Subject: Delivery drone for island routes

Hello,

We are a small firm that builds unmanned aircraft to order for parcel carriers and ferry companies. Several of them serve islands where a van waits hours for the boat. We need a battery-powered delivery drone in the 90 kg class (90 kg at take-off) that rises and lands vertically and flies the distance on a fixed wing. We expect to build 60 a year.

It carries 20 kg of goods in the carriers' own crate, 600 x 370 x 250 mm. A typical strait is 25 km wide. The drone should cross in 15 minutes in still air and return without charging. One person loads the crate on a bare quay, and should not have to lift it above 400 mm. If any one lift motor stops, the drone must still come down under control with its load. It works in rain and salt air.

Ready to fly, it has to park in a bay 5.5 m wide and 3.8 m deep, behind a door 1.35 m high. For delivery and repair it must come apart with hand tools, so that no piece is longer than 3.5 m with the propellers off.

We would like to build it for about 30,000 euros, batteries included. Our trade is light fabrication in plastics and aluminium. We have no laminating room, and at our numbers we cannot pay for steel moulds.

Please tell us plainly where a target cannot be held.

Regards,
Purchasing and production

---

**1. What the crossing asks for**

The first tally is 35 kg of structure, 11 kg of drives, 8 kg of equipment and 26 kg of batteries: about 80 kg. With 20 kg of goods it comes to about 100 kg, not 90. I size the wing and legs for 100 kg and report the excess.

- Hover: 8 x 24 A x 89 V = 17 kW.
- Cruise: 55 A x 89 V = 4.9 kW, from an estimated drag.
- Return trip: 50 km at 33 m/s takes 0.42 h, or 2.1 kWh. Four minutes of hover add 1.1 kWh.
- The packs hold 59 Ah x 89 V = 5.3 kWh.

**2. Separate lift and cruise drives**

A tail-sitter would stand about 3 m high and tip the crate, so the 1.35 m door rules it out. Tilting rotors save the cruise motor but put a loaded, powered joint under each tilting rotor. Fixed lift rotors and one nose propeller need neither.

**3. Eight rotors, because one may stop**

When a rotor stops, its opposite must be throttled back as well. Of four rotors, two would then carry twice their hover thrust. Of six, four carry 1.5 times. Of eight, six carry 1.33 times: 981 N / 6 = 164 N each. I choose eight 82 x 50 mm direct-drive motors with 710 mm propellers. Opposite rotors turn opposite ways; if they turned the same way, an idle pair would leave four rotors against two in yaw.

At 100 kg each rotor gives 123 N in hover. That takes about 4.7 N m. A motor 44 mm high is rated at 4.6 N m, just too little. Another 6 mm lengthens its stack from 20 to 26 mm and raises the rating to 6.0 N m. With a pair idle the other six need 6.3 N m, slightly over the rating, for the way down. The controller holds the peak at 7.2 N m, which gives about 190 N.

**4. Fitting the discs into the parking bay**

Two booms lie 580 mm each side of the centreline. Neighbouring rotors at each end are 767 mm apart, which leaves 57 mm between discs. The end rotors hang under the booms and the inner ones stand on top, so their planes are also about 145 mm apart. With blades parked along the booms the drone is 3.44 m long.

The boom is 70 x 1.5 mm 6061 tube. Peak thrust bends it at the saddle's front edge by 190 x (1.307 + 0.540) = 351 N m. Over 5,400 mm³ that is 65 MPa. Extruded mounts join the tubes and carry the motors.

**5. A clear way for the crate**

Loading from above would mean lifting the crate over the wing. So the wing and equipment go on top and the crate enters through the left side. The door's clear opening is 612 x 364 mm. HDPE guides hold the crate's floor 242 mm above ground. Its top passes 86 mm under the boom, so the loader has to stoop there. The crate needs a loose table there, astride the open door, to slide in on. Two come with each drone, one for each quay: as high as the guides, and 700 mm clear between the legs.

The legs are 18 x 2 mm 7075 tube, splayed 22 degrees. At 245 N each, with a 79 mm lever to the socket, they see 53 MPa for each g.

**6. A 5 m wing on a metal spar**

The wing has 1.36 m² and stalls near 30 m/s at 100 kg. Stretching it to the full 5.5 m lowers that by little more than 1 m/s. It also raises the root moment by about a seventh and leaves no room to park.

The centre spar is 34 x 34 x 3 mm 7075 tube. An estimated 340 N m for each g, over 3,300 mm³, gives about 100 MPa, so it yields near 5 g. Polycarbonate has about a thirtieth of aluminium's shear stiffness, so the skin cannot hold the outer wing against twist. A milled 7075 channel, closed by a bent 1 mm front web, makes a torsion box there.

**7. Skins without laminating**

Carbon laminate would be lighter, but this shop cannot make it. Folded sheet cannot follow the hull's double curves. Polycarbonate formed in hollow moulds can, and the moulds suit 60 sets a year and the price. The hull is 1.5 mm thick and the wing 1 mm. Foam cores keep the upper wing skins from buckling.

The price also decides repetition. All five control surfaces come from one hollow profile, all eight motor mounts from another, and all six servo bays are alike.

**8. Surfaces that one servo can hold**

At 50 m/s an aileron needs about 1,530 Pa x 0.9 m x 0.055 m x 0.055 m x 0.3 = 1.25 N m. Each servo is rated at 3 N m. Arm and horn are both 24 mm long, so the surface follows 1:1. The elevator has two servos.

**9. Two packs that balance the aircraft**

An 18.5 kg pack stands ahead of the crate and a 7.5 kg pack behind it. Full cargo then moves the centre of gravity by only about 12 mm. Each pack has its own contactor and fuse. Each lift controller has its own 50 A fuse and cable pair, run inside wing and boom. Pulling the arming plug opens both contactors and stops all nine motors.

**10. Water gets in, so it must get out**

Foam 1.5 mm thick fills the 1 mm hatch seams. Cooling air still brings in rain, so the formers have limber holes, and the cargo bay and both pack bays have 5 mm drains. Machine screws outside are stainless, and the booms, struts and legs are painted.

**Making**

- Skins: polycarbonate, formed, then trimmed to their openings.
- Frames, most ribs and floors: phenolic laminate, routed. Tenons locate the floor and pack trays, with relief for the cutter at the corners.
- Spars, boom ribs, joiners, saddles and leg beams: aluminium, sawn or milled. All 7075 that gets no paint is anodized and primed before bonding, because salt water reaches it in wing, tail and booms.
- Hatch sills, horns and small plates: aluminium, laser-cut.
- Pods, fairings, winglets and ducts: PA12, printed, because their curves would each need a mould.
- Bought: motors, controllers, propellers, servos, packs, avionics, latches and fasteners.

**Assembly and service**

1. Bond frames, floor and equipment shelf into a skeleton. Lay it in the right shell with the nose drive, and close the left shell over it.
2. Fit sensors, legs and door.
3. Bolt on the centre wing with four M8 screws.
4. Build each boom on the bench with motors and wiring. Hang it on four M8 screws, and join its two plug pairs in the saddle.
5. Fit struts, fins, stabilizer and outer wings. One M6 screw locks each outer wing.
6. Fit servos, packs, pods, covers and propellers.

Packs lift out through the hatches. Lift controllers come out once their pods are off.

**Check against the brief**

- 20 kg in the given crate: met as drawn; hover takes 123 of each rotor's 190 N, and the crate has 6 mm to spare at each end in the door and 2 mm in the guides. Moulded crates vary, so the carriers' own must be measured.
- Loading height under 400 mm: met, 242 mm. On a bare quay: missed, the loader must bring the table.
- 90 kg at take-off: missed, about 100 kg by the first tally. The model's 73.3 kg, with goods and a 1.6 kg crate, make 94.9 kg before the changes below. Metal and formed plastic cost the difference. Can you accept this, or should load or range give way?
- 25 km in 15 minutes: missed until the cruise drive is stronger. With two minutes of hover it would take 14.6 minutes at 33 m/s, which is too near the stall, or 12.7 at 39; then to be tested.
- Return without charging: missed for the same reason, though new packs hold enough for level flight: 3.2 of 5.3 kWh, or up to 2.1 x (39/33)² + 1.1 = 4.0 at 39 m/s. Climbing, cold and ageing have to be added; then to be tested.
- One lift motor stopped: six give 1,140 N against 981 N, and the idle pair turns opposite ways, so yaw stays balanced. But the centre of gravity lies ahead of the rotors' middle, so the front ones need more than 164 N. What is left for steering, and how long the motors bear it, must be calculated, then tested.
- Bay and door: met, 5.0 x 3.44 x 1.19 m in 5.5 x 3.8 x 1.35 m.
- Longest piece under 3.5 m: met, a boom at 3.05 m. Screws and plugs part the pieces, so hand tools do.
- Rain and salt air: to be tested. The motor mounts, spar front webs and other glued parts of bare 6061 first need anodizing and primer too.
- 30,000 euros: not costed; bought parts, skins, prints and dies must be quoted. Formed skins, shared profiles and repeated parts serve it.
- No laminating, no steel moulds: met, though the two extruded profiles each need a die.

What stays open:

- Cruise at 33 m/s is only about 10% above the stall. It must rise to 1.3 x 30 = 39 m/s, which the cruise drive cannot hold.
- The cruise motor works at or slightly over its 7 N m rating even at 33 m/s. Cruise needs a stronger motor and a larger fuse and controller; this adds weight. At 39 m/s cruise takes up to 4.9 x (39/33)³ = 8.1 kW, or 91 A at 89 V and 105 A when the packs sag to 77 V. Climbing adds to that, and the fuse is rated at 80 A, the controller at 120 A. The propeller's speed and torque at 39 m/s and in a climb have to be worked out first; they set the motor, controller, fuse and cable, and the cowl round them.
- The feet stand only 516 mm apart across a 5 m span, so a safe stand in gusts is missed. The legs must spread wider, fore and aft of the open door so that it clears them; gust moment against weight has to set how far.
- The outer spars are 7075, out of sight inside the wing. Even anodized and primed they need watching for corrosion; how to look in, and how often, is to be settled.
- Flutter margins need a ground vibration test before fast flight.

The model that follows has neither the stronger cruise drive nor the wider legs yet. Both hold up its release, and so do the other points left open above and your answer on weight. The loading tables are not drawn yet either: they must stand clear of the wider legs, so they follow them.

design.py (build123d, millimetres) builds the pieces and their assembly, and ends with product, the parts list, where each made piece names the folder of its shop programs. Its other words: bodies: what moves as one, the first standing still; joins: how the copies of a body hold; joints: a tree, each at 0 in the pose drawn; stops: copies that meet at the end of a range; loops: pins that close a linkage; order: each copy with the way it comes from, and how far; show: about six seconds of the product at work; carries: the load of its use; yearly: how many are made in a year; spec: the ratings, loads, sizes and flows of such a product; drives: what moves each axis; tools: tool points with their payload; balances: it walks, flies, swims or balances; harnesses: wires and cables with their ends, holds and runs, cut to length. Part 1 of 5:

FILE: design.py
"""Lift-plus-cruise cargo drone of the 90 kg class: eight lift rotors on two booms, a nose propeller, a side door for one crate.
x points along the left wing, y aft, z up."""

import math
from bisect import bisect
from functools import cache

from build123d import *


BOND, BUTT = 0.15, 0.08  # glue line, and what a skin leaves for it at a butted edge
SEAM, SEAL = 1, 1.5  # gap round hatches and covers, and the foam that is squeezed into it
LEAN = 0.02  # draft of a skin at its parting
PANEL, RIB, PRINT_WALL, TUBE_WALL = 4, 2, 1.6, 1.5
CLEAR = {3: 3.4, 4: 4.5, 5: 5.5, 6: 6.6, 8: 9}  # clearance holes
PILOT, WASHER = 2.3, 1.6  # for 2.9 tapping screws; under M6
SIDES = (1, -1)  # left, right
X, Y, Z = Vector(1, 0, 0), Vector(0, 1, 0), Vector(0, 0, 1)

# Fuselage. Rows: y, half width, belly, crown, height of the upper and lower shoulder, and how full each is
HULL = (
    (-790, 84, 374, 542, 82, 82, 2, 2),
    (-750, 108, 348, 567, 104, 108, 2.3, 2.2),
    (-700, 132, 321, 597, 122, 132, 2.8, 2.5),
    (-600, 164, 276, 639, 132, 146, 3.1, 2.9),
    (-450, 193, 222, 683, 118, 108, 3.3, 3.2),
    (-320, 202, 194, 708, 76, 50, 3.6, 3.5),
    (-250, 202, 188, 715, 77, 42, 3.8, 3.5),
    (-80, 202, 188, 724, 86, 42, 4, 3.5),
    (120, 202, 188, 724, 86, 42, 4, 3.5),
    (350, 202, 188, 712, 74, 42, 3.8, 3.5),
    (420, 202, 196, 704, 74, 52, 3.6, 3.5),
    (540, 187, 240, 678, 105, 100, 3.4, 3.2),
    (660, 143, 318, 635, 112, 115, 2.9, 2.7),
    (760, 86, 404, 584, 86, 86, 2.3, 2.3),
)
TAIL_CONE = (HULL[-1], (800, 61, 440, 560, 57, 57, 2.1, 2.1), (830, 39, 467, 539, 34, 34, 2, 2), (845, 24, 484, 526, 19, 19, 2, 2))
COWL = ((-856, 55, 403, 513, 54, 54, 2, 2), (-825, 67, 391, 525, 66, 66, 2, 2), (-790, 83, 375, 541, 81, 81, 2, 2))
HULL_WALL, HULL_X = 1.5, 202
NOSE_Y, HATCH_Z, DECK_Z = HULL[0][0], 590, 673
BAY = (-286, 380)  # between the main frames
BAY_Y, BAY_LENGTH = sum(BAY) / 2, BAY[1] - BAY[0]
DECK = (BAY[0] - PANEL, BAY[1] + PANEL)
STRUT_FORMER_Y, FRONT_FORMER_Y, REAR_FORMER_Y = -707, -470, 560  # their front faces
FLOOR_Z, FLOOR, SHELF_Z, SHELF, TRAY_Z = 226, 3, 530, 2, 290  # undersides and thicknesses
LONGERON, LONGERON_R, LONGERON_X, TENON, TENON_X = 15, 2, 120, 50, 60
ROUTED = 1.6  # radius that the router leaves in a panel's inside corners
BEAM_X, BEAM_TOP, BEAM = 150, 670, (30, 40, 3)  # wing beams
SILL, SILL_WIDTH, RIM, BOW, DECK_SILL_X = 2, 14, 3, 5, 178
LATCH_X, LATCH_Y, REAR_LATCH, LATCH_HOLE = 75, -672, (35, 705), 13
HATCH_PIN, DECK_SCREW = (186, 620), (90, 690)  # x, z
DECK_EDGE_SCREWS = ((179, -103), (176, 170))  # x, y: they hold the deck's sides down on the wing's fairings
DECK_BOSS = (12, 6, 8, 14)  # under each: its reach inboard and outboard, its width, and the depth of its pilot hole
LAMPS, LAMP_Y = {-27: 5, -9: 5, 9: 5, 27: 9}, -755  # x and hole of three lamps and the power button
ARMING, ARMING_HOLE = (-169, 652), 12.2  # y and z, diameter
SENSOR, SENSOR_X, SENSOR_Y, SENSOR_Z, SENSOR_POD = (30, 28, 13), 28, -492, 212, (124, 56)
DRAIN_D, DRAIN_X, DRAIN_YS = 5, 10, (DECK[0] - 6, 220, DECK[1] + 6)  # at the lowest place of the cargo bay and of each pack's bay
LIMBER_D, POD_DRAIN = 16, (52, SENSOR_Y + 16)  # the way along the keel through each former; x, y in the sensor pod's floor

# Legs
LEG_D, LEG_SPLAY, FOOT_X, FOOT_R = 18, 22, 258, 12
LEG_BEAM, LEG_WALL, LEG_BORE, FLOOR_TAP = 25, 2, 18.1, 14
LEG_BOSS, LEG_TOP, LEG_SCREW_Z, BOSS_FILLET = (152, 183), 240, 234, 5.5  # each leg runs 36 deep through a boss that ends just under the crate
LEG_LENGTH = (LEG_TOP - FOOT_R) / math.cos(math.radians(LEG_SPLAY))
LEG_SCREW_X = FOOT_X - (LEG_SCREW_Z - FOOT_R) * math.tan(math.radians(LEG_SPLAY))
LEG_YS = (BAY[0] + LEG_BEAM / 2, 250)

# Door and crate
OPENING, OPENING_Z, DOOR_CORNER = 630, (230, 612), (16, 50)
DOOR_GAP, LEDGE, SURROUND, JAMB = 2.5, 9, 8, 3  # the door lies in a rebate: its gap, the ledge's width, and the two sheets that form it
DOOR_SKIN, DOOR_CORE, DOOR_OPEN = 0.5, 6, 113
GASKET, GASKET_SHUT, GASKET_WIDTH = 6, 4.4, 4.5  # free, and squeezed by 27%
SURROUND_X = HULL_X - HULL_WALL - BOND - SURROUND
JAMB_X, DOOR_X = SURROUND_X - JAMB, SURROUND_X + GASKET_SHUT  # inner faces, with the door shut
CORE_X, DOOR_FACE = DOOR_X + DOOR_SKIN, DOOR_X + DOOR_CORE + 2 * DOOR_SKIN
HINGE_X, HINGE_Z, HINGE_YS = 194, 212, (-238, 332)
FORK, ARM, KNUCKLE, HINGE_PIN, LEAF = 36, 18, 6, 5, (34, 40, 4)
FORK_SLOT, FORK_SLOTS = ARM + 0.4, ((22, KNUCKLE), (10, FLOOR_Z - HINGE_Z))  # width; reach and roof
FORK_REACH, FORK_SCREWS, TONGUE, ARM_SCREWS = 66, ((-14, -13.6), (-14, 13.6), (-36, 0)), 120, (39, 61)  # from the hinge pin
BOLT_Y, BOLT_Z, BOLT_TRAVEL, BOLT_SCREW, LATCH_CASE = 10, 526, 18, 21, (54, 60)
BOLT_TIP, DOOR_SWITCH = OPENING_Z[1] - LEDGE - 5, (8, 23, 8)  # drawn back; the switch that senses it when thrown
CRATE, CRATE_Z, CRATE_OUT = (370, 600, 250), 242, 120
GUIDE_Y, GUIDE_SCREWS, GUIDE_WALL, GUIDE_WAY, CRATE_PLAY = CRATE[1] / 2 - 9, (-90, 0, 90), 27, 10, 2

# Wing
WING_Y, WING_Z, INCIDENCE = -95, 686, 2  # leading edge
ROOT_CHORD, TIP_CHORD, WING_FOIL = 330, 190, (0.12, 0.04)  # thickness, camber
SKIN, TRAILING_EDGE = 1, 2.25
BOOM_X, BOOM_RIB = 580, 30
CENTRE_X, ROOT_X, TIP_X = BOOM_X - BOOM_RIB / 2, BOOM_X + BOOM_RIB / 2, 2450
# The main spar takes 340 N m for each g at 100 kg: 101 MPa, so it yields at 5 g. Its tension flange has no hole.
SPAR, SPAR_Y, SPAR_Z = (34, 34, 3, 4), -20, 693.8  # width, depth, wall and corner of seamless tube, drawn over a mandrel
REAR_SPAR, REAR_SPAR_Y, REAR_SPAR_Z = (20, 16, 2.9, 3.4), 130, 684.8
FRONT_LUG, LUG_SCREW, SPAR_NUT, REAR_LUG = (42, 18, 33), 13, (42, 12, 16), (40, 12, 10)
WING_SCREW_YS = (SPAR_Y - (SPAR[0] + FRONT_LUG[1]) / 2, REAR_SPAR_Y)
JOINER, JOINER_IN, JOINER_WEB, JOINER_EDGE, OUTER_SPAR, SPAR_WEB = (27.6, 27.6), 270, 5, 1, 25, 3
CHANNEL_HEIGHTS, CHANNEL_CORNER, CHANNEL_LEAD, BULKHEAD = (28, 16), 5.5, 0.5, 3  # inside the outer spar, from the joiner's end to the tip
FRONT_WEB, FRONT_WEB_BEND, FRONT_WEB_RELIEF = 1, 3, 3  # the sheet that closes it to a box, and the radius and relief of its bends
FRONT_WEB_LAPS = (12, 2.5)  # of its legs on the flanges; they shorten as the channel narrows, to clear the brake's punch
LOCK_X, LOCK_HOLE, LOCK_HEAD = ROOT_X - JOINER_IN + 25, 15, 12  # the lock screw enters the joiner's tip, which bears no moment
CORE_EDGE = 4  # of the foam under the upper skins
FAIRING, FAIRING_LAP = ((100, 12, 3), (203, 12, 3), (210, 4, 1.8), (226, 0, 1.2)), 12  # x, lead and thickness of the blend at the wing's root; its lip under the deck
CENTRE_RIBS, OUTER_RIBS, ROOT_RIB = (176, 370, CENTRE_X - RIB / 2), (870, 1140, 1400, 1730, 2060, 2400), 8
WING_WAY, RIB_WAY, OPEN_X = (69, 693), (70, 23), 172  # y, z of the cable way, its size, and where the lower skin begins
AILERON, AILERON_SERVO_X = (1350, 2250), 1480
PITOT_X, PITOT_Y, PITOT_HOLE = 1277, 30, 10
WINGLET = ((0, 0, 190), (30, 12, 175), (65, 56, 126), (105, 90, 95), (224, 160, 39))  # way along it, setback, chord
WINGLET_BEND = 44

# Booms
BOOM_Z, BOOM_D, BOOM_WALL = 613, 70, 1.5
BOOM_BORE = BOOM_D - 2 * BOOM_WALL
ROTOR_YS = (-1327, -560, 635, 1402)
ROTOR_ANGLES = ((0, -6, 62, 0), (44, 0, 12, 0))  # left and right, from the boom
MOUNT_D, MOUNT_WALL, MOUNT_CHEEK, MOUNT_DECK, MOUNT_WEB, MOUNT_BACK = BOOM_BORE - 0.3, 2, 28.5, 17, 4, -24
MOUNT_WINDOW, TUBE_END, POD_SCREW, MOUNT_END = 52, 58, 78, 96  # from the rotor's axis
END_POD = ((-161, 5, -2, 8, 4.5, 4.5, 2, 2), (-154, 15, -11, 17, 13.5, 13.5, 2, 2), (-125, 33, -26, 33, 29, 29, 2, 2), (-75, 48, -35, 48, 44, 38, 2.1, 2.1), (-35, 53, -37.5, 53, 50, 40, 2.2, 2.2), (20, 53, -37.5, 51, 48, 40, 2.2, 2.2), (62, 45, -37.3, 42, 41, 37.8, 2.1, 2.1), (92, 38.5, -37.3, 38, 37.5, 37.3, 2, 2), (108, 37, -37.1, 37.1, 36.9, 36.9, 2, 2))
INNER_POD_END = ((45, 49, -38, 49, 46, 40, 2.2, 2.2), (85, 41, -37.2, 41, 40, 37.6, 2.1, 2.1), (117, 37, -37.1, 37.1, 36.9, 36.9, 2, 2))
INNER_POD = (*((-r[0], *r[1:]) for r in INNER_POD_END[::-1]), (0, 52, -38.5, 51, 48, 40.5, 2.2, 2.2), *INNER_POD_END)
POD_SEAT = 38.5  # under the heads of its screws
SADDLE, SADDLE_SCREWS, SADDLE_WAY, BAR_SCREWS = (-20, 164), (9, 31, 108, 152), (22, 58, 5.5), (-7, 130)
BOOM_PLUGS, BOOM_PLUG_Z = {"power": ("Powerpole 2x4", 59.5), "bus": ("Micro-Fit 2x5", 86.5)}, 652  # kind and y of the pairs in the saddle
SADDLE_SEAT, HEAD_BORE, STRUT_NUT, NUT_BAR, NUT_BAR_Z = 686, 14, 20, (30, -13, 162), 22  # the bar's width and ends
PYLON = tuple((y, w, 0, 110, 88, 20, 2, 2) for y, w in ((-58, 4), (-48, 12), (-25, 20), (20, 23), (70, 23), (120, 23), (165, 21), (205, 11), (232, 2)))
STRUT_Y, STRUT_Z, STRUT_D, STRUT_X, STRUT_SCREWS, SOCKET = -691, 567, 16, (28, BOOM_X + 14), (38, 58), (24, 32, 174)

# Drives
LIFT_D, LIFT_HEIGHT, LIFT_PCD, LIFT_PROP = 82, 50, 40, 710
CRUISE_D, CRUISE_HEIGHT, CRUISE_PCD, CRUISE_PROP, CRUISE_Z = 98, 68, 70, 680, 458  # the motor
SHAFT, BEARING_D, BEARING_WIDTH = 10, 22, 6  # 6900
HUB_D, HUB, CRUISE_HUB, HUB_PCD, CLAMP = 40, 11, 20, 23, 3
LIFT_BLADE = ((0.04, 26, 0, 0.36), (0.12, 33, 12, 0.24), (0.22, 58, 19, 0.12), (0.35, 66, 17, 0.1), (0.55, 56, 12, 0.09), (0.75, 43, 9, 0.09), (0.92, 29, 7, 0.09), (1, 13, 6, 0.1))  # share of the radius, chord, pitch angle, thickness
CRUISE_BLADE = ((0.04, 25, 0, 0.38), (0.1, 25, 10, 0.38), (0.18, 30, 34, 0.3), (0.32, 48, 37, 0.16), (0.5, 56, 27, 0.11), (0.7, 50, 20, 0.1), (0.9, 36, 16, 0.09), (1, 22, 14, 0.09))
SPINNER, BACKPLATE, SPINNER_SCREW = ((53, 0), (46, 22), (31, 45), (14, 60), (0, 65)), 4, 42  # radius, height
COWL_PCD, FIREWALL_D, FIREWALL_BEVEL = 136, 167.6, 30
ESC, ESC_SCREW, ESC_SEAT = (34, 64, 22), 17, 16.5  # its screws pass through the heat sink, clear of the plugs
CRUISE_ESC, CRUISE_ESC_Z, CRUISE_ESC_SCREW, CRUISE_ESC_EAR = (60, 110, 50), 376, (38, 12), 3  # z and screws from the middle of its fins
AIRWAY, AIRWAY_Z, CRUISE_LEADS = (56, 22, 4), CRUISE_Z - 60, 42  # through the firewall to those fins; the phase leads over the axis

# Tail and control surfaces
TAIL_Y, TAIL_CHORD, TAIL_FOIL = 1040, 214, (0.13, 0)
FIN, STAB_Z, STAB_X, ELEVATOR_X, ELEVATOR_SERVO_X = (720, 1160), 1178, 564, 553, 440
FIN_Z, FIN_SPAN = sum(FIN) / 2, FIN[1] - FIN[0]
POST_D, POST_SLEEVE, POST_Y, TAIL_WAY, PLUG = 20, 24, 36, 86, 30  # places from the leading edge
POST_BORE = POST_D + 0.36
FIN_SCREWS, FIN_HOLES, FIN_SCREW_IN = (34.7, 136), (CLEAR[4], CLEAR[3]), 20
POST_NUT, POST_TAP = (POST_D - 2 * TUBE_WALL - 2 * BOND, 14), 13  # diameter, length; depth
FIN_RIBS, STAB_RIBS, STAB_SPAR_WALL = (-125, 125), (-330, -110, 110, 330), 1
FLAP, FLAP_NOSE, FLAP_WALL = 55, 7.7, 1  # behind the hinge
HINGE_ROD, ROD_WAY = 3, 4  # the rod, and the holes through which it is driven out
SKIN_END, WEB_FACE, WEB, LUG, LUG_STEM = 9.5, 11, 3, 4, 6  # ahead of the hinge
LUG_NOTCH, HORN_NOTCH = (LUG + 1.6, 7), (LUG + 0.2, 12)  # width, and depth behind the hinge
AILERON_LUGS, ELEVATOR_LUGS, RUDDER_LUGS = (-420, -140, 140, 420), (-520, -260, 0, 260, 520), (-165, -60, 165)
HORN, PUSHROD, SERVO, SERVO_Z = 24, 65, (38, 40, 20), 2
SERVO_BAY, SERVO_BAY_Y, SERVO_RIM, HORN_X = (62, 70), -77, 16, 19
SERVO_X, SERVO_Y = HORN_X - 6 - SERVO[0] / 2, -PUSHROD - 10
SERVO_SCREWS, COVER_SCREWS = ((SERVO_X, -100), (SERVO_X, -50)), ((-26, -107), (-26, -47), (26, -107))

# Equipment, all of it
PACKS = {"Front battery pack": 250, "Rear battery pack": 105}  # heights; the heavier one in front brings the centre of gravity to a third of the mean chord
PACK, PACK_YS, RAIL, RAIL_SCREW = (280, 150), (-378, 472), (16, 140, 16), 50
RAIL_X = PACK[0] / 2 + 0.5 + RAIL[0] / 2
SHELF_TOP = SHELF_Z + SHELF
BOX, BOX_Y, BOX_WALL, BOX_SCREWS = (244, 170, 90), -190, 2, ((106, 75), (106, -78), (-106, -78), (-106, 22))
CONTACTOR, CONTACTOR_AT, CONTACTOR_FOOT, CONTACTOR_POLE = (56, 58, 64), (73, -53), (34, 4), 13.5  # diameter, height, terminals; screws and thickness
CONTACTOR_SCREWS = tuple((side * CONTACTOR_AT[0] + end * CONTACTOR_FOOT[0], CONTACTOR_AT[1]) for side in SIDES for end in SIDES)
COIL_WAY = BOX[2] - 8
BAR, BAR_Z, POST, POST_FLATS = (22, 3), (BOX_WALL + CONTACTOR[2], 39), 15, {6: 10, 8: 13}  # BAR_Z: upper faces of the plus and the minus bar
TERMINAL_SCREWS = {6: (14, 1.5, 12.5), 8: (18, 2, 14)}  # the washer's diameter and thickness, and the length under it
MAIN_FUSE, BRANCH_FUSE, FUSE_PITCH, PLUS_Y, MINUS_Y = 51, 30, 21, -8, 52  # a fuse's size is between its holes
BOARD, BOARD_Y, BOARD_LIFT, BOARD_SCREWS = (160, 120, 1.6), 175, 12, tuple((x, y) for x in (-75, 0, 75) for y in (-55, 0, 55) if x or y)
CONVERTER, CONVERTERS = (40, 64, 20), ((-68, 30), (-68, 300))
COMPUTER, COMPUTER_AT, RADIO, RADIO_AT = (60, 80, 26), (62, 50), (40, 64, 18), (68, 300)
AUTOPILOT, AUTOPILOT_Y, DAMPERS, DAMPER = (44, 70, 22), 300, tuple((x, y) for x in (-32, 32) for y in (-32, 32)), 12
UNIT_SCREW = 22
UNIT_HOLES = ((0, UNIT_SCREW), (0, -UNIT_SCREW))
RECEIVER_Y = 290  # one on each wing beam, behind the wing, where their compasses are far from the power box
LANE_X, LANE_TIES, FRAME_WAY = 103, (-15, 100, 230, 345), (172, 555)  # cables along the shelf, and through the main frames

# Sockets of the supply board: what they serve, x, y, and the nets from pin 1 on
BUS = {k: [f"CAN{k}_H", f"CAN{k}_L", "GND"] for k in (1, 2, 3)}  # pins 2 to 4 of a DroneCAN socket
THROTTLES = [f"PWM{k}" for k in range(1, 9)]
SOCKETS = {
    "J1": ("nose", -62, -16, ["+24V_NOSE", *BUS[3], "WAKE", None, "VIN_A", "VIN_A", "GND", "GND", None, None]),
    "J2": ("tail", -62, 16, ["+24V_TAIL", *BUS[3], "WAKE", None, "VIN_B", "VIN_B", "GND", "GND", None, None]),
    "J3": ("left boom", 19, -47, ["+24V_RUDDER_L", *BUS[1], "+24V_ELEVATOR_L", *THROTTLES[:4], "GND"]),
    "J4": ("left wing", 58, -47, ["+24V_AILERON_L", *BUS[1], "+24V_PITOT", None]),
    "J5": ("right boom", -19, -47, ["+24V_RUDDER_R", *BUS[2], "+24V_ELEVATOR_R", *THROTTLES[4:], "GND"]),
    "J6": ("right wing", -58, -47, ["+24V_AILERON_R", *BUS[2]]),
    "J7": ("avionics", 0, 42, ["+5V_A", "GND", "+5V_B", "GND", *BUS[1][:2], *BUS[2][:2], *BUS[3][:2], "ARM1", "ARM2", "DOOR", "+24V_AUX", "GND", "+24V_AUX", "GND", None]),
    "J8": ("interlock", 62, -16, ["+24V_ARM1", "COIL1_HIGH", "+24V_ARM2", "COIL2_HIGH", "COIL1_HIGH", "COIL1_LOW", "COIL2_HIGH", "COIL2_LOW", "+24V_AUX", "GND", "DOOR", None, None, None]),
    "J9": ("throttles", -54, 44, THROTTLES),
}

# Sockets of the bought units: the plug, the middle of the mouth, the way out, and the row of pins
PLUGS = {
    "JST GH 4": (6.2, 4.2, 3), "JST PA 4": (10, 5.3, 4.5), "XT90": (21, 10, 10), "MR60": (19, 8, 8), "SB175": (54, 25, 22), "Powerpole 2x4": (31.6, 15.8, 8),
    **{f"Micro-Fit 2x{n}": (3 * n + 0.9, 6.9, 6) for n in range(2, 10)},
}
PORTS = {
    "Lift controller": {"power": ("XT90", (-5, ESC[1] / 2, 0), Y, X), "bus": ("Micro-Fit 2x2", (11.5, ESC[1] / 2, 0), Y, X), "phases": ("MR60", (0, -ESC[1] / 2, -3), -Y, X)},
    "Cruise controller": {"bus": ("JST GH 4", (-CRUISE_ESC[0] / 2, 40, 25), -X, Y)},
    "Servo case": {"bus": ("JST PA 4", (SERVO_X - SERVO[0] / 2, SERVO_Y, SERVO_Z), -X, Y)},
    **{name: {"power": ("SB175", (*at, height), Z, X), "bus": ("Micro-Fit 2x3", (-124, 0, height), Z, X)} for (name, height), at in zip(PACKS.items(), ((60, -45), (-72, 0)))},
    "Rangefinder": {"bus": ("JST PA 4", (0, 0, SENSOR[2]), Z, X)},
    "Converter": {"power": ("Micro-Fit 2x3", (0, 25, CONVERTER[2]), Z, X)},
    "Vision computer": {"bus": ("Micro-Fit 2x2", (22, 33, COMPUTER[2]), Z, X), "camera": ("JST GH 4", (22, -COMPUTER[1] / 2, 10), -Y, X)},
    "Radio": {"bus": ("Micro-Fit 2x2", (0, -12, RADIO[2]), Z, X)},
    "Flight controller": {"bus": ("Micro-Fit 2x9", (0, -26, AUTOPILOT[2]), Z, X), "throttles": ("Micro-Fit 2x4", (-10, -4, AUTOPILOT[2]), Z, X)},
}


# ---------------------------------------------------------------- features

def rod(at, along, d, length, mode=Mode.ADD):
    add(Solid.make_cylinder(d / 2, length, Plane(Vector(at), z_dir=along)), mode=mode)


def bore(at, along, d, depth):
    rod(at, along, d, depth, Mode.SUBTRACT)


def countersink(at, along, thread, depth):
    """A clearance hole with the seat of an ISO 10642 head."""
    bore(at, along, CLEAR[thread], depth)
    add(Solid.make_cone(1.15 * thread, 0.15 * thread, thread, Plane(Vector(at), z_dir=along)), mode=Mode.SUBTRACT)


def block(xs, ys, zs, mode=Mode.ADD):
    low, high = zip(*map(sorted, (xs, ys, zs)))
    add(Solid.make_box(*(b - a for a, b in zip(low, high)), Plane(low)), mode=mode)


def about(middle, size):
    return middle - size / 2, middle + size / 2


def ring(d, count=4, start=45):
    return [(d / 2 * math.cos(a := math.radians(start + 360 * k / count)), d / 2 * math.sin(a)) for k in range(count)]


def across(y):
    """The plane across the fuselage at y: its x and y are x and z, and it faces forward."""
    return Plane.XZ.offset(-y)


def tube(d, wall, plane, length):
    with BuildPart() as part:
        with BuildSketch(plane):
            Circle(d / 2)
            Circle(d / 2 - wall, mode=Mode.SUBTRACT)
        extrude(amount=length)
    return part.part


# ---------------------------------------------------------------- lofted bodies

def between(rows, y):
    """The row at y, on curves that pass through the given rows and never overshoot them."""
    rates = [[(v - u) / (b[0] - a[0]) for u, v in zip(a[1:], b[1:])] for a, b in zip(rows, rows[1:])]
    slopes = [rates[0], *([2 * p * q / (p + q) if p * q > 0 else 0 for p, q in zip(a, b)] for a, b in zip(rates, rates[1:])), rates[-1]]
    k = min(max(bisect([r[0] for r in rows], y) - 1, 0), len(rows) - 2)
    h = rows[k + 1][0] - rows[k][0]
    t = (y - rows[k][0]) / h
    return [(1 + 2 * t) * (1 - t) ** 2 * a + t * (1 - t) ** 2 * h * p + t * t * (3 - 2 * t) * b + t * t * (t - 1) * h * q for a, b, p, q in zip(rows[k][1:], rows[k + 1][1:], slopes[k], slopes[k + 1])]


@cache
def row_at(rows, y):
    """A body's row at y, with the height of its flat side in place of the lower shoulder."""
    return between([(*r[:5], r[3] - r[2] - r[4] - r[5], *r[6:]) for r in rows], y)


def shoulder_point(rows, y, up, t):
    """A point of the upper (1) or lower (-1) shoulder, from the centre line (t = 0) to the flat side (t = 1)."""
    w, belly, crown, upper, side, full_upper, full_lower = row_at(rows, y)
    tip, h, n = (crown, upper, full_upper) if up > 0 else (belly, crown - belly - upper - side, full_lower)
    s, c = math.sin(t * math.pi / 2), abs(math.cos(t * math.pi / 2))
    r = (s**n + c**n) ** (-1 / n)
    return Vector(w * r * s, y, tip - up * (h - (h - LEAN * w * r * s) * r * c))


def shoulder_inside(rows, y, up, t, wall):
    """The same point, a wall's thickness under the surface."""
    run = shoulder_point(rows, y, up, min(t + 0.001, 1)) - shoulder_point(rows, y, up, max(t - 0.001, 0))
    normal = Z * up if t == 0 else X if t == 1 else Vector(-run.Z, 0, run.X).normalized() * up
    flare = (shoulder_point(rows, y + 0.5, up, t) - shoulder_point(rows, y - 0.5, up, t)).dot(normal)
    return shoulder_point(rows, y, up, t) - normal * wall * math.hypot(1, flare)


@cache
def half_outline(rows, y, wall, side, lean, steps=10):
    """Upper shoulder, flat side and lower shoulder at y. lean: the draft of a hatch's sides."""
    shoulders = []
    for up in (1, -1):
        points = [Vector(side * p.X * (1 - lean * (p.Z - HATCH_Z) / HULL_X), p.Y, p.Z) for p in (shoulder_inside(rows, y, up, k / steps, wall) for k in range(steps + 1))]
        ways = [Vector(side, 0, -up * LEAN) * (points[1] - points[0]).length * up, Vector(side * lean, 0, -1) * (points[-1] - points[-2]).length]
        shoulders.append(Edge.make_spline(points[::up], ways[::up], parameters=list(range(steps + 1)), scale=False))
    return shoulders[0], Edge.make_line(shoulders[0] @ 1, shoulders[1] @ 0), shoulders[1]


def stations(rows):
    return [a[0] + (b[0] - a[0]) * k / 3 for a, b in zip(rows, rows[1:]) for k in range(3)] + [rows[-1][0]]


@cache
def body(rows, wall=0, lean=0):
    """The solid through the rows, less a wall all round."""
    return Solid.make_loft([Wire([*half_outline(rows, y, wall, 1, lean), *half_outline(rows, y, wall, -1, lean)[::-1]]) for y in stations(rows)])


@cache
def half_shell(rows, wall, side=1, lean=0):
    """One half of its skin, open at both ends."""
    wires = []
    for y in stations(rows):
        outer, inner = half_outline(rows, y, 0, side, lean), half_outline(rows, y, wall, side, lean)
        wires.append(Wire([*outer, Edge.make_line(outer[2] @ 1, inner[2] @ 1), *inner[::-1], Edge.make_line(inner[0] @ 0, outer[0] @ 0)]))
    return Solid.make_loft(wires)


def hull_cut(plane, wall=HULL_WALL + BOND, lean=0):
    """The room inside the fuselage where the plane cuts it, in that plane's coordinates."""
    face = plane.to_local_coords(body(HULL, wall, lean).intersect(Face.make_rect(4000, 4000, plane)).faces()[0])
    return face if face.normal_at().Z > 0 else -face


def hull_top(x, y):
    """The height of the fuselage's skin over (x, y)."""
    w, _, crown, h, _, n, _ = row_at(HULL, y)
    return crown - h + (h - LEAN * abs(x)) * (1 - min(abs(x) / w, 1) ** n) ** (1 / n)


# ---------------------------------------------------------------- airfoils

def foil_height(chord, foil, up, y, edge=TRAILING_EDGE):
    """A four-digit NACA section with a blunt trailing edge: the upper (1) or lower (-1) face, y behind the leading edge."""
    (thick, camber), u = foil, y / chord
    mean = camber * (u * (0.8 - u) / 0.16 if u < 0.4 else (1 - u) * (0.2 + u) / 0.36)
    half = 5 * thick * (0.2969 * u**0.5 - 0.126 * u - 0.3516 * u**2 + 0.2843 * u**3 - 0.1036 * u**4)
    return chord * (mean + up * half) + up * u * edge / 2


def foil_edge(chord, foil, up, wall=0, x=0, end=None, edge=TRAILING_EDGE, steps=16, butt=0):
    """That face as a curve across x, a wall's thickness inside, from the leading edge to end."""
    points = [Vector(x, wall, up * butt)]
    for k in range(1, steps + 1):
        y = (end or chord) * (k / steps) ** 2
        z = foil_height(chord, foil, up, y, edge)
        slope = (foil_height(chord, foil, up, y + 0.01, edge) - z) / 0.01
        points.append(Vector(x, y, z) + (Vector(0, slope, -1).normalized() if k < steps else -Z * math.hypot(1, slope)) * up * wall)
    ways = [Vector(0, 2 * LEAN, up) * (points[1] - points[0]).length, (points[-1] * 3 - points[-2] * 4 + points[-3]) / 2]
    return Edge.make_spline(points, ways, parameters=list(range(steps + 1)), scale=False)


def foil_wire(chord, foil, wall=0, x=0, end=None, edge=TRAILING_EDGE, steps=16):
    upper, lower = (foil_edge(chord, foil, up, wall, x, end, edge, steps) for up in (1, -1))
    return Wire([upper, Edge.make_line(upper @ 1, lower @ 1), lower])


def foil_skin(sections, foil, up, end=None):
    """The upper or lower skin through sections (x, chord)."""
    wires, first, last = [], sections[0][0], sections[-1][0]
    for x, chord in sections:
        outer, inner = (foil_edge(chord, foil, up, wall, x + BUTT * (first + last - 2 * x) / abs(last - first), end, butt=BUTT) for wall in (0, SKIN))
        wires.append(Wire([outer, Edge.make_line(outer @ 1, inner @ 1), inner, Edge.make_line(inner @ 0, outer @ 0)]))
    return Solid.make_loft(wires, ruled=len(wires) == 2)


WING = Pos(0, WING_Y, WING_Z) * Rot(-INCIDENCE, 0, 0)  # the chord plane, in which the skins are drawn
TAIL_HINGE = TAIL_CHORD - FLAP


def chord_at(x):
    return ROOT_CHORD + (TIP_CHORD - ROOT_CHORD) * max(abs(x) - ROOT_X, 0) / (TIP_X - ROOT_X)


def flat(wire):
    """A wire across x as a sketch face: its x and y are y and z."""
    face = Plane.YZ.to_local_coords(Face(wire))
    return face if face.normal_at().Z > 0 else -face


def wing_cut(x, wall=SKIN + BOND, short=20):
    return flat(WING * foil_wire(chord_at(x), WING_FOIL, wall, end=chord_at(x) - short))


def tail_cut(wall=SKIN + BOND, end=TAIL_HINGE - WEB_FACE - WEB):
    return flat(foil_wire(TAIL_CHORD, TAIL_FOIL, wall, end=end))


def wing_point(x, behind, up=0, wall=0):
    """A point of the wing's upper (1) or lower (-1) face, or of its mean line (0), so far behind the leading edge."""
    return (WING * Pos(x, behind, foil_height(chord_at(x), WING_FOIL, up, behind) - up * wall)).position


def aileron_frame(x):
    """On the aileron's hinge at x: X along the hinge, Y aft along the mean line ahead of it, Z down."""
    inner, outer = (wing_point(math.copysign(s, x), chord_at(s) - FLAP) for s in AILERON)
    along = (inner - outer).normalized() * math.copysign(1, x)
    hinge = chord_at(AILERON_SERVO_X) - FLAP
    aft = wing_point(AILERON_SERVO_X, hinge) - wing_point(AILERON_SERVO_X, hinge + SERVO_BAY_Y)
    return Plane(inner + (outer - inner) * ((abs(x) - AILERON[0]) / (AILERON[1] - AILERON[0])), along, along.cross(aft)).location


def leg_frame(side, y=0):
    """At the lower end of a leg, Z up along it."""
    return Pos(side * FOOT_X, y, FOOT_R) * Rot(0, -side * LEG_SPLAY, 0)


def fin_screw(x, y):
    """On the fin's inner skin, Z out of it."""
    z = foil_height(TAIL_CHORD, TAIL_FOIL, 1, y)
    return Plane((x, y, z), X, (0, z - foil_height(TAIL_CHORD, TAIL_FOIL, 1, y + 0.01), 0.01))


def fin_frame(side):
    """At the middle of a fin's leading edge: X along the span, Y aft, Z inboard."""
    return Pos(side * BOOM_X, TAIL_Y, FIN_Z) * Rot(0, -side * 90, 0)


# ---------------------------------------------------------------- fuselage skin

def door_outline(grow):
    """The door opening (y, z), larger by grow all round."""
    half, low, high = OPENING / 2 + grow, OPENING_Z[0] - grow, OPENING_Z[1] + grow
    edge = [(half, low), (half, high - DOOR_CORNER[1]), (half - DOOR_CORNER[0], high)]
    with BuildSketch() as outline:
        Polygon(*[(BAY_Y + y, z) for y, z in edge], *[(BAY_Y - y, z) for y, z in edge[::-1]], align=None)
        fillet(outline.vertices(), max(6 + grow, 2))
    return outline.sketch


def shell_top():
    """What the hatches and the top deck take of the side view."""
    with BuildSketch() as top:
        Polygon((-900, HATCH_Z), (DECK[0], HATCH_Z), (DECK[0], DECK_Z), (DECK[1], DECK_Z), (DECK[1], HATCH_Z), (900, HATCH_Z), (900, 800), (-900, 800), align=None)
        fillet([v for v in top.vertices() if v.X in DECK and v.Y == HATCH_Z], 2.5)
    return top.sketch


def strut_window():
    with BuildSketch() as window:
        with Locations((STRUT_Y, STRUT_Z)):
            RectangleRounded(SOCKET[0] + SEAM, SOCKET[1] + SEAM, 10.5)
    return window.sketch


def door_opening():
    with BuildSketch() as opening:
        add(door_outline(0))
        with Locations(*[(y, OPENING_Z[0]) for y in HINGE_YS]):
            RectangleRounded(FORK + 4, 60, 6.5)
    return opening.sketch


def shell_holes(side):
    """Place, direction, diameter and depth: for the legs, the lamps, the belly sensors' leads and the drains."""
    legs = [Plane(leg_frame(side, y) * Pos(0, 0, LEG_LENGTH - 72)) for y in LEG_YS]
    lamps = [((x, LAMP_Y, hull_top(x, LAMP_Y) + 5), -Z, d, 12) for x, d in LAMPS.items() if x * side > 0]
    drains = [((side * DRAIN_X, y, row_at(HULL, y)[1] - 2), Z, DRAIN_D, 6) for y in DRAIN_YS]
    return [*((leg.origin, leg.z_dir, LEG_D + 2, 42) for leg in legs), *lamps, ((side * SENSOR_X, SENSOR_Y, SENSOR_Z), Z, 16, 35), *drains]


def fuselage_half(side):
    with BuildPart() as part:
        add(half_shell(HULL, HULL_WALL, side, 0))
        block((side * BUTT, side * 2 * HULL_X), (NOSE_Y + BUTT, HULL[-1][0] - BUTT), (0, STAB_Z), Mode.INTERSECT)
        with BuildSketch(Plane.YZ):
            add([shell_top(), strut_window()])
            if side > 0:
                add(door_opening())
                with Locations(ARMING):
                    Circle(ARMING_HOLE / 2)
        extrude(amount=HULL_X + 10, both=True, mode=Mode.SUBTRACT)
        for hole in shell_holes(side):
            bore(*hole)
    return part.part


def make_left_shell():
    return fuselage_half(1)


def make_right_shell():
    return fuselage_half(-1)


def hull_cap(ys, z, lean=0):
    """The skin above z, from one y to another."""
    room = Solid.make_box(4 * HULL_X, ys[1] - ys[0], 200, Plane((-2 * HULL_X, ys[0], z)))
    return [half_shell(HULL, HULL_WALL, side, lean).intersect(room).solids()[0] for side in SIDES]


def hatch(ys, latch):
    with BuildPart() as part:
        add(hull_cap(ys, HATCH_Z + SEAM, LEAN))
        for side in SIDES:
            bore((side * latch[0], latch[1], HATCH_Z + 40), -Z, LATCH_HOLE, 38)
    return part.part


def make_front_hatch():
    return hatch((NOSE_Y, DECK[0] - SEAM), (LATCH_X, LATCH_Y))


def make_rear_hatch():
    return hatch((DECK[1] + SEAM, HULL[-1][0]), REAR_LATCH)


def deck_notches():
    """Seen from above, where the wing comes out of the top deck."""
    points = []
    for behind in (0, 6, 20, 50, 100, 160, 220, 280, ROOT_CHORD):
        top = wing_point(0, min(behind + 3, ROOT_CHORD), 1)
        points.append((max(x for x in range(HULL_X - 3) if hull_top(x + 2, top.Y) > top.Z + 2.5), WING_Y - SEAM + behind * (1 + 2 * SEAM / ROOT_CHORD)))
    points[0] = (points[0][0], points[0][1] - sum(FAIRING[0][1:]))
    with BuildSketch() as notches:
        with BuildLine():
            Spline(*points)
            Polyline(points[-1], (HULL_X + 30, points[-1][1]), (HULL_X + 30, points[0][1]), points[0])
        make_face()
        fillet(notches.vertices(), 6)
        mirror(about=Plane.YZ)
    return notches.sketch


def deck_seats(side):
    """On the top deck's skin, Z out of it."""
    tops = [(x, y, hull_top(x, y)) for x, y in DECK_EDGE_SCREWS]
    return [Plane((side * x, y, z), z_dir=(side * (z - hull_top(x + 0.01, y)), z - hull_top(x, y + 0.01), 0.01)) for x, y, z in tops]


def make_top_deck():
    with BuildPart() as part:
        add(hull_cap(DECK, DECK_Z + SEAM))
        with BuildSketch(Plane.XY.offset(DECK_Z)):
            add(deck_notches())
        extrude(amount=80, mode=Mode.SUBTRACT)
        for seat in deck_seats(1) + deck_seats(-1):
            bore(seat.origin + seat.z_dir, -seat.z_dir, CLEAR[3], 4)
    return part.part


@cache
def make_left_wing_fairing():
    """Blends the wing into the fuselage and fills the deck's notch. The deck's edge lies on its lip, on a bed of silicone"""
    sections = [WING * Pos(x, -ahead, 0) * foil_wire(ROOT_CHORD + ahead, WING_FOIL, -wall) for x, ahead, wall in FAIRING]
    notch = deck_notches().faces().sort_by(Axis.X)[-1]
    with BuildPart() as deck:
        block((0, BOOM_X), DECK, (DECK_Z - 10, STAB_Z))
        add(body(HULL, HULL_WALL + BOND), mode=Mode.SUBTRACT)
        with BuildSketch(Plane.XY.offset(DECK_Z - 20)):
            add(Pos(SEAM / 2, 0) * notch)
        extrude(amount=100, mode=Mode.SUBTRACT)
    with BuildPart() as part:
        add(Solid.make_loft(sections, ruled=True))
        with BuildSketch(Plane.XY.offset(DECK_Z + BOND)):
            add(Pos(-FAIRING_LAP, 0) * notch)
            with Locations((HULL_X + 10, 0)):
                Rectangle(50, BAY_LENGTH, align=(Align.MIN, Align.CENTER))
        extrude(amount=80, mode=Mode.INTERSECT)
        for (x, y), seat in zip(DECK_EDGE_SCREWS, deck_seats(1)):
            block((x - DECK_BOSS[0], x + DECK_BOSS[1]), about(y, DECK_BOSS[2]), (WING_Z - 4, hull_top(0, y)))
            bore(seat.origin, -seat.z_dir, PILOT, DECK_BOSS[3])
        with BuildSketch(Plane.YZ):
            add(wing_cut(0, -BOND, -1))
            with Locations((WING_Y + 22, DECK_Z)):
                for size in ((ROOT_CHORD - 45, 8), (ROOT_CHORD, 2)):
                    Rectangle(*size, align=(Align.MIN, Align.CENTER))
        extrude(amount=BOOM_X, mode=Mode.SUBTRACT)
        add(deck.part, mode=Mode.SUBTRACT)
    return part.part


def make_right_wing_fairing():
    return mirror(make_left_wing_fairing(), Plane.YZ)


def make_cowl():
    with BuildPart() as part:
        for x, z in ring(COWL_PCD):
            rod((x, NOSE_Y, CRUISE_Z + z), -Y, 11, 50)
        add(body(COWL, PRINT_WALL / 2), mode=Mode.INTERSECT)
        add([half_shell(COWL, PRINT_WALL, side) for side in SIDES])
        for x, z in ring(COWL_PCD):
            bore((x, NOSE_Y, CRUISE_Z + z), -Y, CLEAR[3], 25)
            bore((x, NOSE_Y - 20, CRUISE_Z + z), -Y, 7, 45)
        with BuildSketch(Plane.YZ):  # cooling inlets
            with Locations((NOSE_Y - 44, CRUISE_Z)):
                SlotOverall(40, 9, rotation=90)
        extrude(amount=-100, mode=Mode.SUBTRACT)
        with BuildSketch(Plane.XY.offset(CRUISE_Z)):
            with Locations((0, NOSE_Y - 36)):
                SlotOverall(68, 30)
        extrude(amount=-100, mode=Mode.SUBTRACT)
    return part.part


def make_tail_cone():  # its open tip and the gills under it let the cooling air out
    y = HULL[-1][0]
    with BuildPart() as part:
        add([half_shell(TAIL_CONE, PRINT_WALL, side) for side in SIDES])
        with BuildSketch(across(y)):
            add(across(y).to_local_coords(body(TAIL_CONE, 1.2).faces().sort_by(Axis.Y)[0]))
            with Locations((0, (HULL[-1][2] + HULL[-1][3]) / 2)):
                Circle(65, mode=Mode.SUBTRACT)
        extrude(amount=1.2, dir=Y)
        with BuildSketch(Plane.XY.offset(TAIL_CONE[-1][2])):
            for k in range(3):
                with Locations((0, y + 15 + 17 * k)):
                    SlotOverall(72 - 14 * k, 10)
        extrude(amount=-100, mode=Mode.SUBTRACT)
    return part.part


def latch_plate(side):
    """Reaches over the hatch's front seam and guides it down."""
    with BuildPart() as part:
        with BuildSketch(Plane.YZ.offset(side * LATCH_X)):
            ys = (LATCH_Y - 46, LATCH_Y - 18, LATCH_Y + 11)
            Polygon(*[(y, hull_top(LATCH_X, y) - 8) for y in ys], *[(y, hull_top(LATCH_X, y) + h) for y, h in zip(ys[::-1], (5, 10, 7))], align=None)
        extrude(amount=9, both=True)
        add(body(HULL, -BOND, LEAN), mode=Mode.SUBTRACT)
        bore((side * LATCH_X, LATCH_Y, HATCH_Z), Z, LATCH_HOLE, 40)
    return part.part


def make_left_latch_plate():
    return latch_plate(1)


def make_right_latch_plate():
    return latch_plate(-1)


def make_sensor_pod():  # the sensors' leads are sealed into the belly with silicone
    with BuildPart() as part:
        with BuildSketch(Plane.XY.offset(SENSOR_Z - 4)):
            with Locations((0, SENSOR_Y)):
                RectangleRounded(*SENSOR_POD, 12)
        extrude(amount=45)
        fillet(part.edges().group_by(Axis.Z)[0], 2)
        with BuildSketch(Plane.XY.offset(SENSOR_Z)):
            with Locations((0, SENSOR_Y)):
                RectangleRounded(SENSOR_POD[0] - 8, SENSOR_POD[1] - 8, 8)
        extrude(amount=45, mode=Mode.SUBTRACT)
        add(body(HULL, -BOND), mode=Mode.SUBTRACT)
        block(about(0, 90.3), about(SENSOR_Y, 32.3), (SENSOR_Z - 4, SENSOR_Z - 2.5), Mode.SUBTRACT)
        for side in SIDES:
            bore((side * SENSOR_X, SENSOR_Y, SENSOR_Z), -Z, 18, 4)
            bore((side * POD_DRAIN[0], POD_DRAIN[1], SENSOR_Z), -Z, DRAIN_D, 4)
    return part.part


def make_camera_window():
    with BuildPart() as part:
        with BuildSketch():
            RectangleRounded(90, 32, 2)
        extrude(amount=1.5)
    return part.part


# ---------------------------------------------------------------- fuselage frame, all of it

def mortises(z, thickness):
    with Locations((TENON_X, z + thickness / 2), (-TENON_X, z + thickness / 2)):
        SlotCenterToCenter(TENON, thickness + 0.2, mode=Mode.SUBTRACT)


def tenons(length):
    with Locations((TENON_X, 0), (-TENON_X, 0)):
        Rectangle(TENON, length + 2 * PANEL)
        with GridLocations(TENON + 2 * ROUTED - 0.1, length, 2, 2):
            Circle(ROUTED, mode=Mode.SUBTRACT)


def holes(points, d):
    with Locations(*points):
        Circle(d / 2, mode=Mode.SUBTRACT)


def windows(points, width, height, radius):
    with Locations(*points):
        RectangleRounded(width, height, radius, mode=Mode.SUBTRACT)


def pair(x, y):
    return [(x, y), (-x, y)]


def main_frame(y, outer_face):
    with BuildPart() as part:
        with BuildSketch(across(y + PANEL)):
            add(hull_cut(across(outer_face)))
            mortises(FLOOR_Z, FLOOR)
            mortises(TRAY_Z, PANEL)
            with Locations(*pair(LONGERON_X, FLOOR_Z - LONGERON / 2), *pair(LONGERON_X, SHELF_Z - LONGERON / 2)):
                RectangleRounded(LONGERON + 0.2, LONGERON + 0.2, LONGERON_R, mode=Mode.SUBTRACT)
            with Locations(*pair(BEAM_X, BEAM_TOP - BEAM[2] / 2)):
                SlotCenterToCenter(BEAM[0], BEAM[2] + 0.3, mode=Mode.SUBTRACT)
            with Locations(*pair(BEAM_X + (BEAM[0] - BEAM[2]) / 2, BEAM_TOP - (BEAM[1] + BEAM[2]) / 2)):
                SlotCenterToCenter(BEAM[1] - BEAM[2], BEAM[2] + 0.3, rotation=90, mode=Mode.SUBTRACT)
            windows([(0, 602)], 236, 124, 25)
            windows(pair(88, 405), 150, 170, 30)
            windows(pair(*FRAME_WAY), 24, 44, 11)
            holes(pair(*HATCH_PIN), 6.3)
            holes(pair(*DECK_SCREW), CLEAR[4])
            if y < 0:  # for the tips of the legs' screws
                holes(pair(LEG_SCREW_X, LEG_SCREW_Z), CLEAR[4])
        extrude(amount=PANEL)
    return part.part


def make_front_frame():
    return main_frame(DECK[0], DECK[0])


def make_rear_frame():
    return main_frame(BAY[1], DECK[1])


def former_outline(y):
    with BuildSketch() as outline:
        add(hull_cut(across(y)))
        with Locations((0, HATCH_Z - SILL)):
            Rectangle(500, 200, align=(Align.CENTER, Align.MIN), mode=Mode.SUBTRACT)
        holes([(0, row_at(HULL, y)[1])], LIMBER_D)
    return outline.sketch


def pack_former(y, small_face):
    with BuildPart() as part:
        with BuildSketch(across(y + PANEL)):
            add(former_outline(small_face))
            mortises(TRAY_Z, PANEL)
            windows([(0, TRAY_Z + 220)], 2 * row_at(HULL, y)[0] - 56, 400, 50)
        extrude(amount=PANEL)
    return part.part


def make_front_former():
    return pack_former(FRONT_FORMER_Y, FRONT_FORMER_Y)


def make_rear_former():
    return pack_former(REAR_FORMER_Y, REAR_FORMER_Y + PANEL)


DUCT_SCREWS = pair(CRUISE_ESC_SCREW[0], CRUISE_ESC_Z + CRUISE_ESC_SCREW[1])

def make_cooling_duct():
    """Leads air from the cowl's chin, past the motor, into the cruise controller's fins."""
    ends = ((NOSE_Y + PANEL + BOND, AIRWAY_Z), (STRUT_FORMER_Y, CRUISE_ESC_Z))
    with BuildPart() as part:
        block(about(0, 92), (STRUT_FORMER_Y - 2, STRUT_FORMER_Y), about(CRUISE_ESC_Z, 42))
        for wall, mode in ((PRINT_WALL, Mode.ADD), (0, Mode.SUBTRACT)):
            for y, z in ends:
                with BuildSketch(across(y)):
                    with Locations((0, z)):
                        RectangleRounded(AIRWAY[0] + 2 * wall, AIRWAY[1] + 2 * wall, AIRWAY[2] + wall)
            loft(mode=mode)
        for x, z in DUCT_SCREWS:
            rod((x, STRUT_FORMER_Y, z), -Y, 11, 10)
            bore((x, STRUT_FORMER_Y, z), -Y, 5, 10)
    return part.part


def make_strut_former():
    with BuildPart() as part:
        with BuildSketch(across(STRUT_FORMER_Y + PANEL)):
            add(former_outline(STRUT_FORMER_Y))
            windows([(0, 482)], 180, 116, 30)  # a straight driver reaches the motor's screws from the pack bay
            windows([(0, CRUISE_ESC_Z)], *AIRWAY)
            holes([p for x in STRUT_SCREWS for p in pair(x, STRUT_Z)], CLEAR[5])
            holes(DUCT_SCREWS, CLEAR[4])
        extrude(amount=PANEL)
    return part.part


def make_strut_plate():
    """Bonded to the front of the former, it takes the struts' screws.."""
    with BuildPart() as part:
        with BuildSketch(Plane.XZ):
            RectangleRounded(2 * STRUT_SCREWS[1] + 12, 12, 4)
            holes([p for x in STRUT_SCREWS for p in pair(x, 0)], 5)
        extrude(amount=5)
    return part.part


def make_firewall():
    with BuildPart() as part:
        with BuildSketch(across(NOSE_Y + PANEL)):
            with Locations((0, CRUISE_Z)):
                Circle(FIREWALL_D / 2)
                holes(ring(CRUISE_PCD), CLEAR[6])
                holes(ring(COWL_PCD), 3)
                holes([(0, 0)], 36)
                holes(pair(56, 0), 34)
                windows([(0, CRUISE_LEADS + 2)], 40, 26, 12)
            windows([(0, AIRWAY_Z)], *AIRWAY)
        extrude(amount=PANEL)
        front = part.faces().sort_by(Axis.Y)[0]
        chamfer(front.outer_wire().edges(), PANEL * math.tan(math.radians(FIREWALL_BEVEL)) * 0.9, PANEL * 0.9, reference=front)
    return part.part


def hatch_ring(z, thickness, ys, opening, latch, hole):
    """A flat ring along the inside of the skin, with a shelf at its narrow end for the latches."""
    with BuildSketch() as inside:
        add(hull_cut(Plane.XY.offset(HATCH_Z), SILL_WIDTH))
        with Locations((0, sum(opening) / 2)):
            Rectangle(500, opening[1] - opening[0], mode=Mode.INTERSECT)
    with BuildPart() as part:
        with BuildSketch(Plane.XY.offset(z)):
            add(hull_cut(Plane.XY.offset(z + thickness), lean=LEAN * (z > HATCH_Z)))
            with Locations((0, sum(ys) / 2)):
                Rectangle(500, ys[1] - ys[0], mode=Mode.INTERSECT)
            add(inside.sketch, mode=Mode.SUBTRACT)
            holes(pair(*latch), hole)
        extrude(amount=thickness)
    return part.part


FRONT_RING = (NOSE_Y, DECK[0]), (LATCH_Y + 16, 0), (LATCH_X, LATCH_Y)
REAR_RING = (DECK[1], HULL[-1][0]), (0, REAR_LATCH[1] - 16), REAR_LATCH
CLINCH_HOLE = 5.4


def make_front_sill():
    return hatch_ring(HATCH_Z - SILL, SILL, *FRONT_RING, CLINCH_HOLE)


def make_rear_sill():
    return hatch_ring(HATCH_Z - SILL, SILL, *REAR_RING, CLINCH_HOLE)


def make_front_hatch_rim():
    return hatch_ring(HATCH_Z + SEAM, RIM, (NOSE_Y, DECK[0] - SEAM), *FRONT_RING[1:], CLEAR[4])


def make_rear_hatch_rim():
    return hatch_ring(HATCH_Z + SEAM, RIM, (DECK[1] + SEAM, HULL[-1][0]), *REAR_RING[1:], CLEAR[4])


def make_front_sill_seal():
    return hatch_ring(HATCH_Z, SEAL, *FRONT_RING, CLINCH_HOLE)


def make_rear_sill_seal():
    return hatch_ring(HATCH_Z, SEAL, *REAR_RING, CLINCH_HOLE)


def frame_seal(y):
    """An arch on a main frame, which fills the seam between hatch and deck."""
    with BuildPart() as part:
        with BuildSketch(across(y + SEAL)):
            add(hull_cut(across(y), 2 * BOND, LEAN))
            add(hull_cut(across(y), 9), mode=Mode.SUBTRACT)
            with Locations((0, HATCH_Z + SEAL)):
                Rectangle(500, 200, align=(Align.CENTER, Align.MIN), mode=Mode.INTERSECT)
        extrude(amount=SEAL)
    return part.part


def make_front_frame_seal():
    return frame_seal(DECK[0] - SEAL)


def make_rear_frame_seal():
    return frame_seal(DECK[1])


def deck_strip(ys, thickness, wall):
    """Follows the shell's edge under the top deck; turned over, it serves the right side."""
    with BuildPart() as part:
        with BuildSketch():
            add(hull_cut(Plane.XY.offset(DECK_Z), wall))
            with Locations((DECK_SILL_X, ys[0])):
                Rectangle(50, ys[1] - ys[0], align=Align.MIN, mode=Mode.INTERSECT)
        extrude(amount=thickness / 2, both=True)
    return part.part


def make_deck_sill():
    return deck_strip(BAY, SILL, HULL_WALL + BOND)


def make_front_deck_seal():
    return deck_strip((BAY[0], WING_Y - sum(FAIRING[0][1:]) + 6), SEAL, 2 * BOND)


def make_rear_deck_seal():
    return deck_strip((WING_Y + ROOT_CHORD + BOND, BAY[1]), SEAL, 2 * BOND)


def hatch_bow(y, small_face):
    with BuildPart() as part:
        with BuildSketch(across(y + PANEL)):
            add(hull_cut(across(small_face), lean=LEAN))
            with Locations((0, HATCH_Z + SEAM + RIM)):
                Rectangle(500, 200, align=(Align.CENTER, Align.MIN), mode=Mode.INTERSECT)
            windows([(0, HATCH_Z)], 344, 166, 40)
            holes(pair(*HATCH_PIN), 6.1)
            holes(pair(*DECK_SCREW), 12)
        extrude(amount=PANEL)
    return part.part


def make_front_hatch_bow():
    return hatch_bow(DECK[0] - SEAM - PANEL, DECK[0] - SEAM - PANEL)


def make_rear_hatch_bow():
    return hatch_bow(DECK[1] + SEAM, DECK[1] + SEAM + PANEL)


def deck_bow(y, small_face):
    with BuildPart() as part:
        with BuildSketch(across(y + BOW)):
            add(hull_cut(across(small_face)))
            with Locations((0, DECK_Z + 8)):
                Rectangle(360, 100, align=(Align.CENTER, Align.MIN), mode=Mode.INTERSECT)
            holes(pair(*DECK_SCREW), 4)
        extrude(amount=BOW)
    return part.part


def make_front_deck_bow():
    return deck_bow(BAY[0], BAY[0])


def make_rear_deck_bow():
    return deck_bow(BAY[1] - BOW, BAY[1])


def box_section(width, depth, wall, corner):
    RectangleRounded(width, depth, corner)
    RectangleRounded(width - 2 * wall, depth - 2 * wall, corner - wall, mode=Mode.SUBTRACT)


def make_longeron():
    with BuildPart() as part:
        with BuildSketch(Plane.XZ):
            box_section(LONGERON, LONGERON, TUBE_WALL, LONGERON_R)
        extrude(amount=BAY_LENGTH / 2 + PANEL, both=True)
    return part.part


def wing_beam(side):
    """An angle with its corner on the axis."""
    width, height, wall = BEAM
    with BuildPart() as part:
        block((0, -side * width), DECK, (-wall, 0))
        block((0, -side * wall), DECK, (-height, 0))
        for y in WING_SCREW_YS:
            bore((-side * width / 2, y, 0), -Z, CLEAR[8], wall)
    return part.part


def make_left_wing_beam():
    return wing_beam(1)


def make_right_wing_beam():
    return wing_beam(-1)


FLOOR_SCREWS = [(x, y) for y in LEG_YS for x in (-140, 140)]


def make_cargo_floor():
    with BuildPart() as part:
        with BuildSketch(Plane.XY.offset(FLOOR_Z)):
            add(hull_cut(Plane.XY.offset(FLOOR_Z)))
            with Locations((0, BAY_Y)):
                Rectangle(500, BAY_LENGTH, mode=Mode.INTERSECT)
                tenons(BAY_LENGTH)
            windows([(HULL_X, y) for y in HINGE_YS], 19, ARM + 4, 2)
            windows([(0, y) for y in (-150, 0, 150)], 190, 120, 25)
            windows([p for y in LEG_YS for p in pair(sum(LEG_BOSS) / 2, y)], LEG_BOSS[1] - LEG_BOSS[0] + 2 * BOSS_FILLET + 1, LEG_BEAM + 1, ROUTED)
            holes(FLOOR_SCREWS, CLEAR[4])
            holes([(HINGE_X + x, y + v) for y in HINGE_YS for x, v in FORK_SCREWS], CLEAR[4])
            holes([(x, BAY_Y + side * GUIDE_Y) for side in SIDES for x in GUIDE_SCREWS], CLEAR[4])
        extrude(amount=FLOOR)
    return part.part


UNITS = (*CONVERTERS, COMPUTER_AT, RADIO_AT)
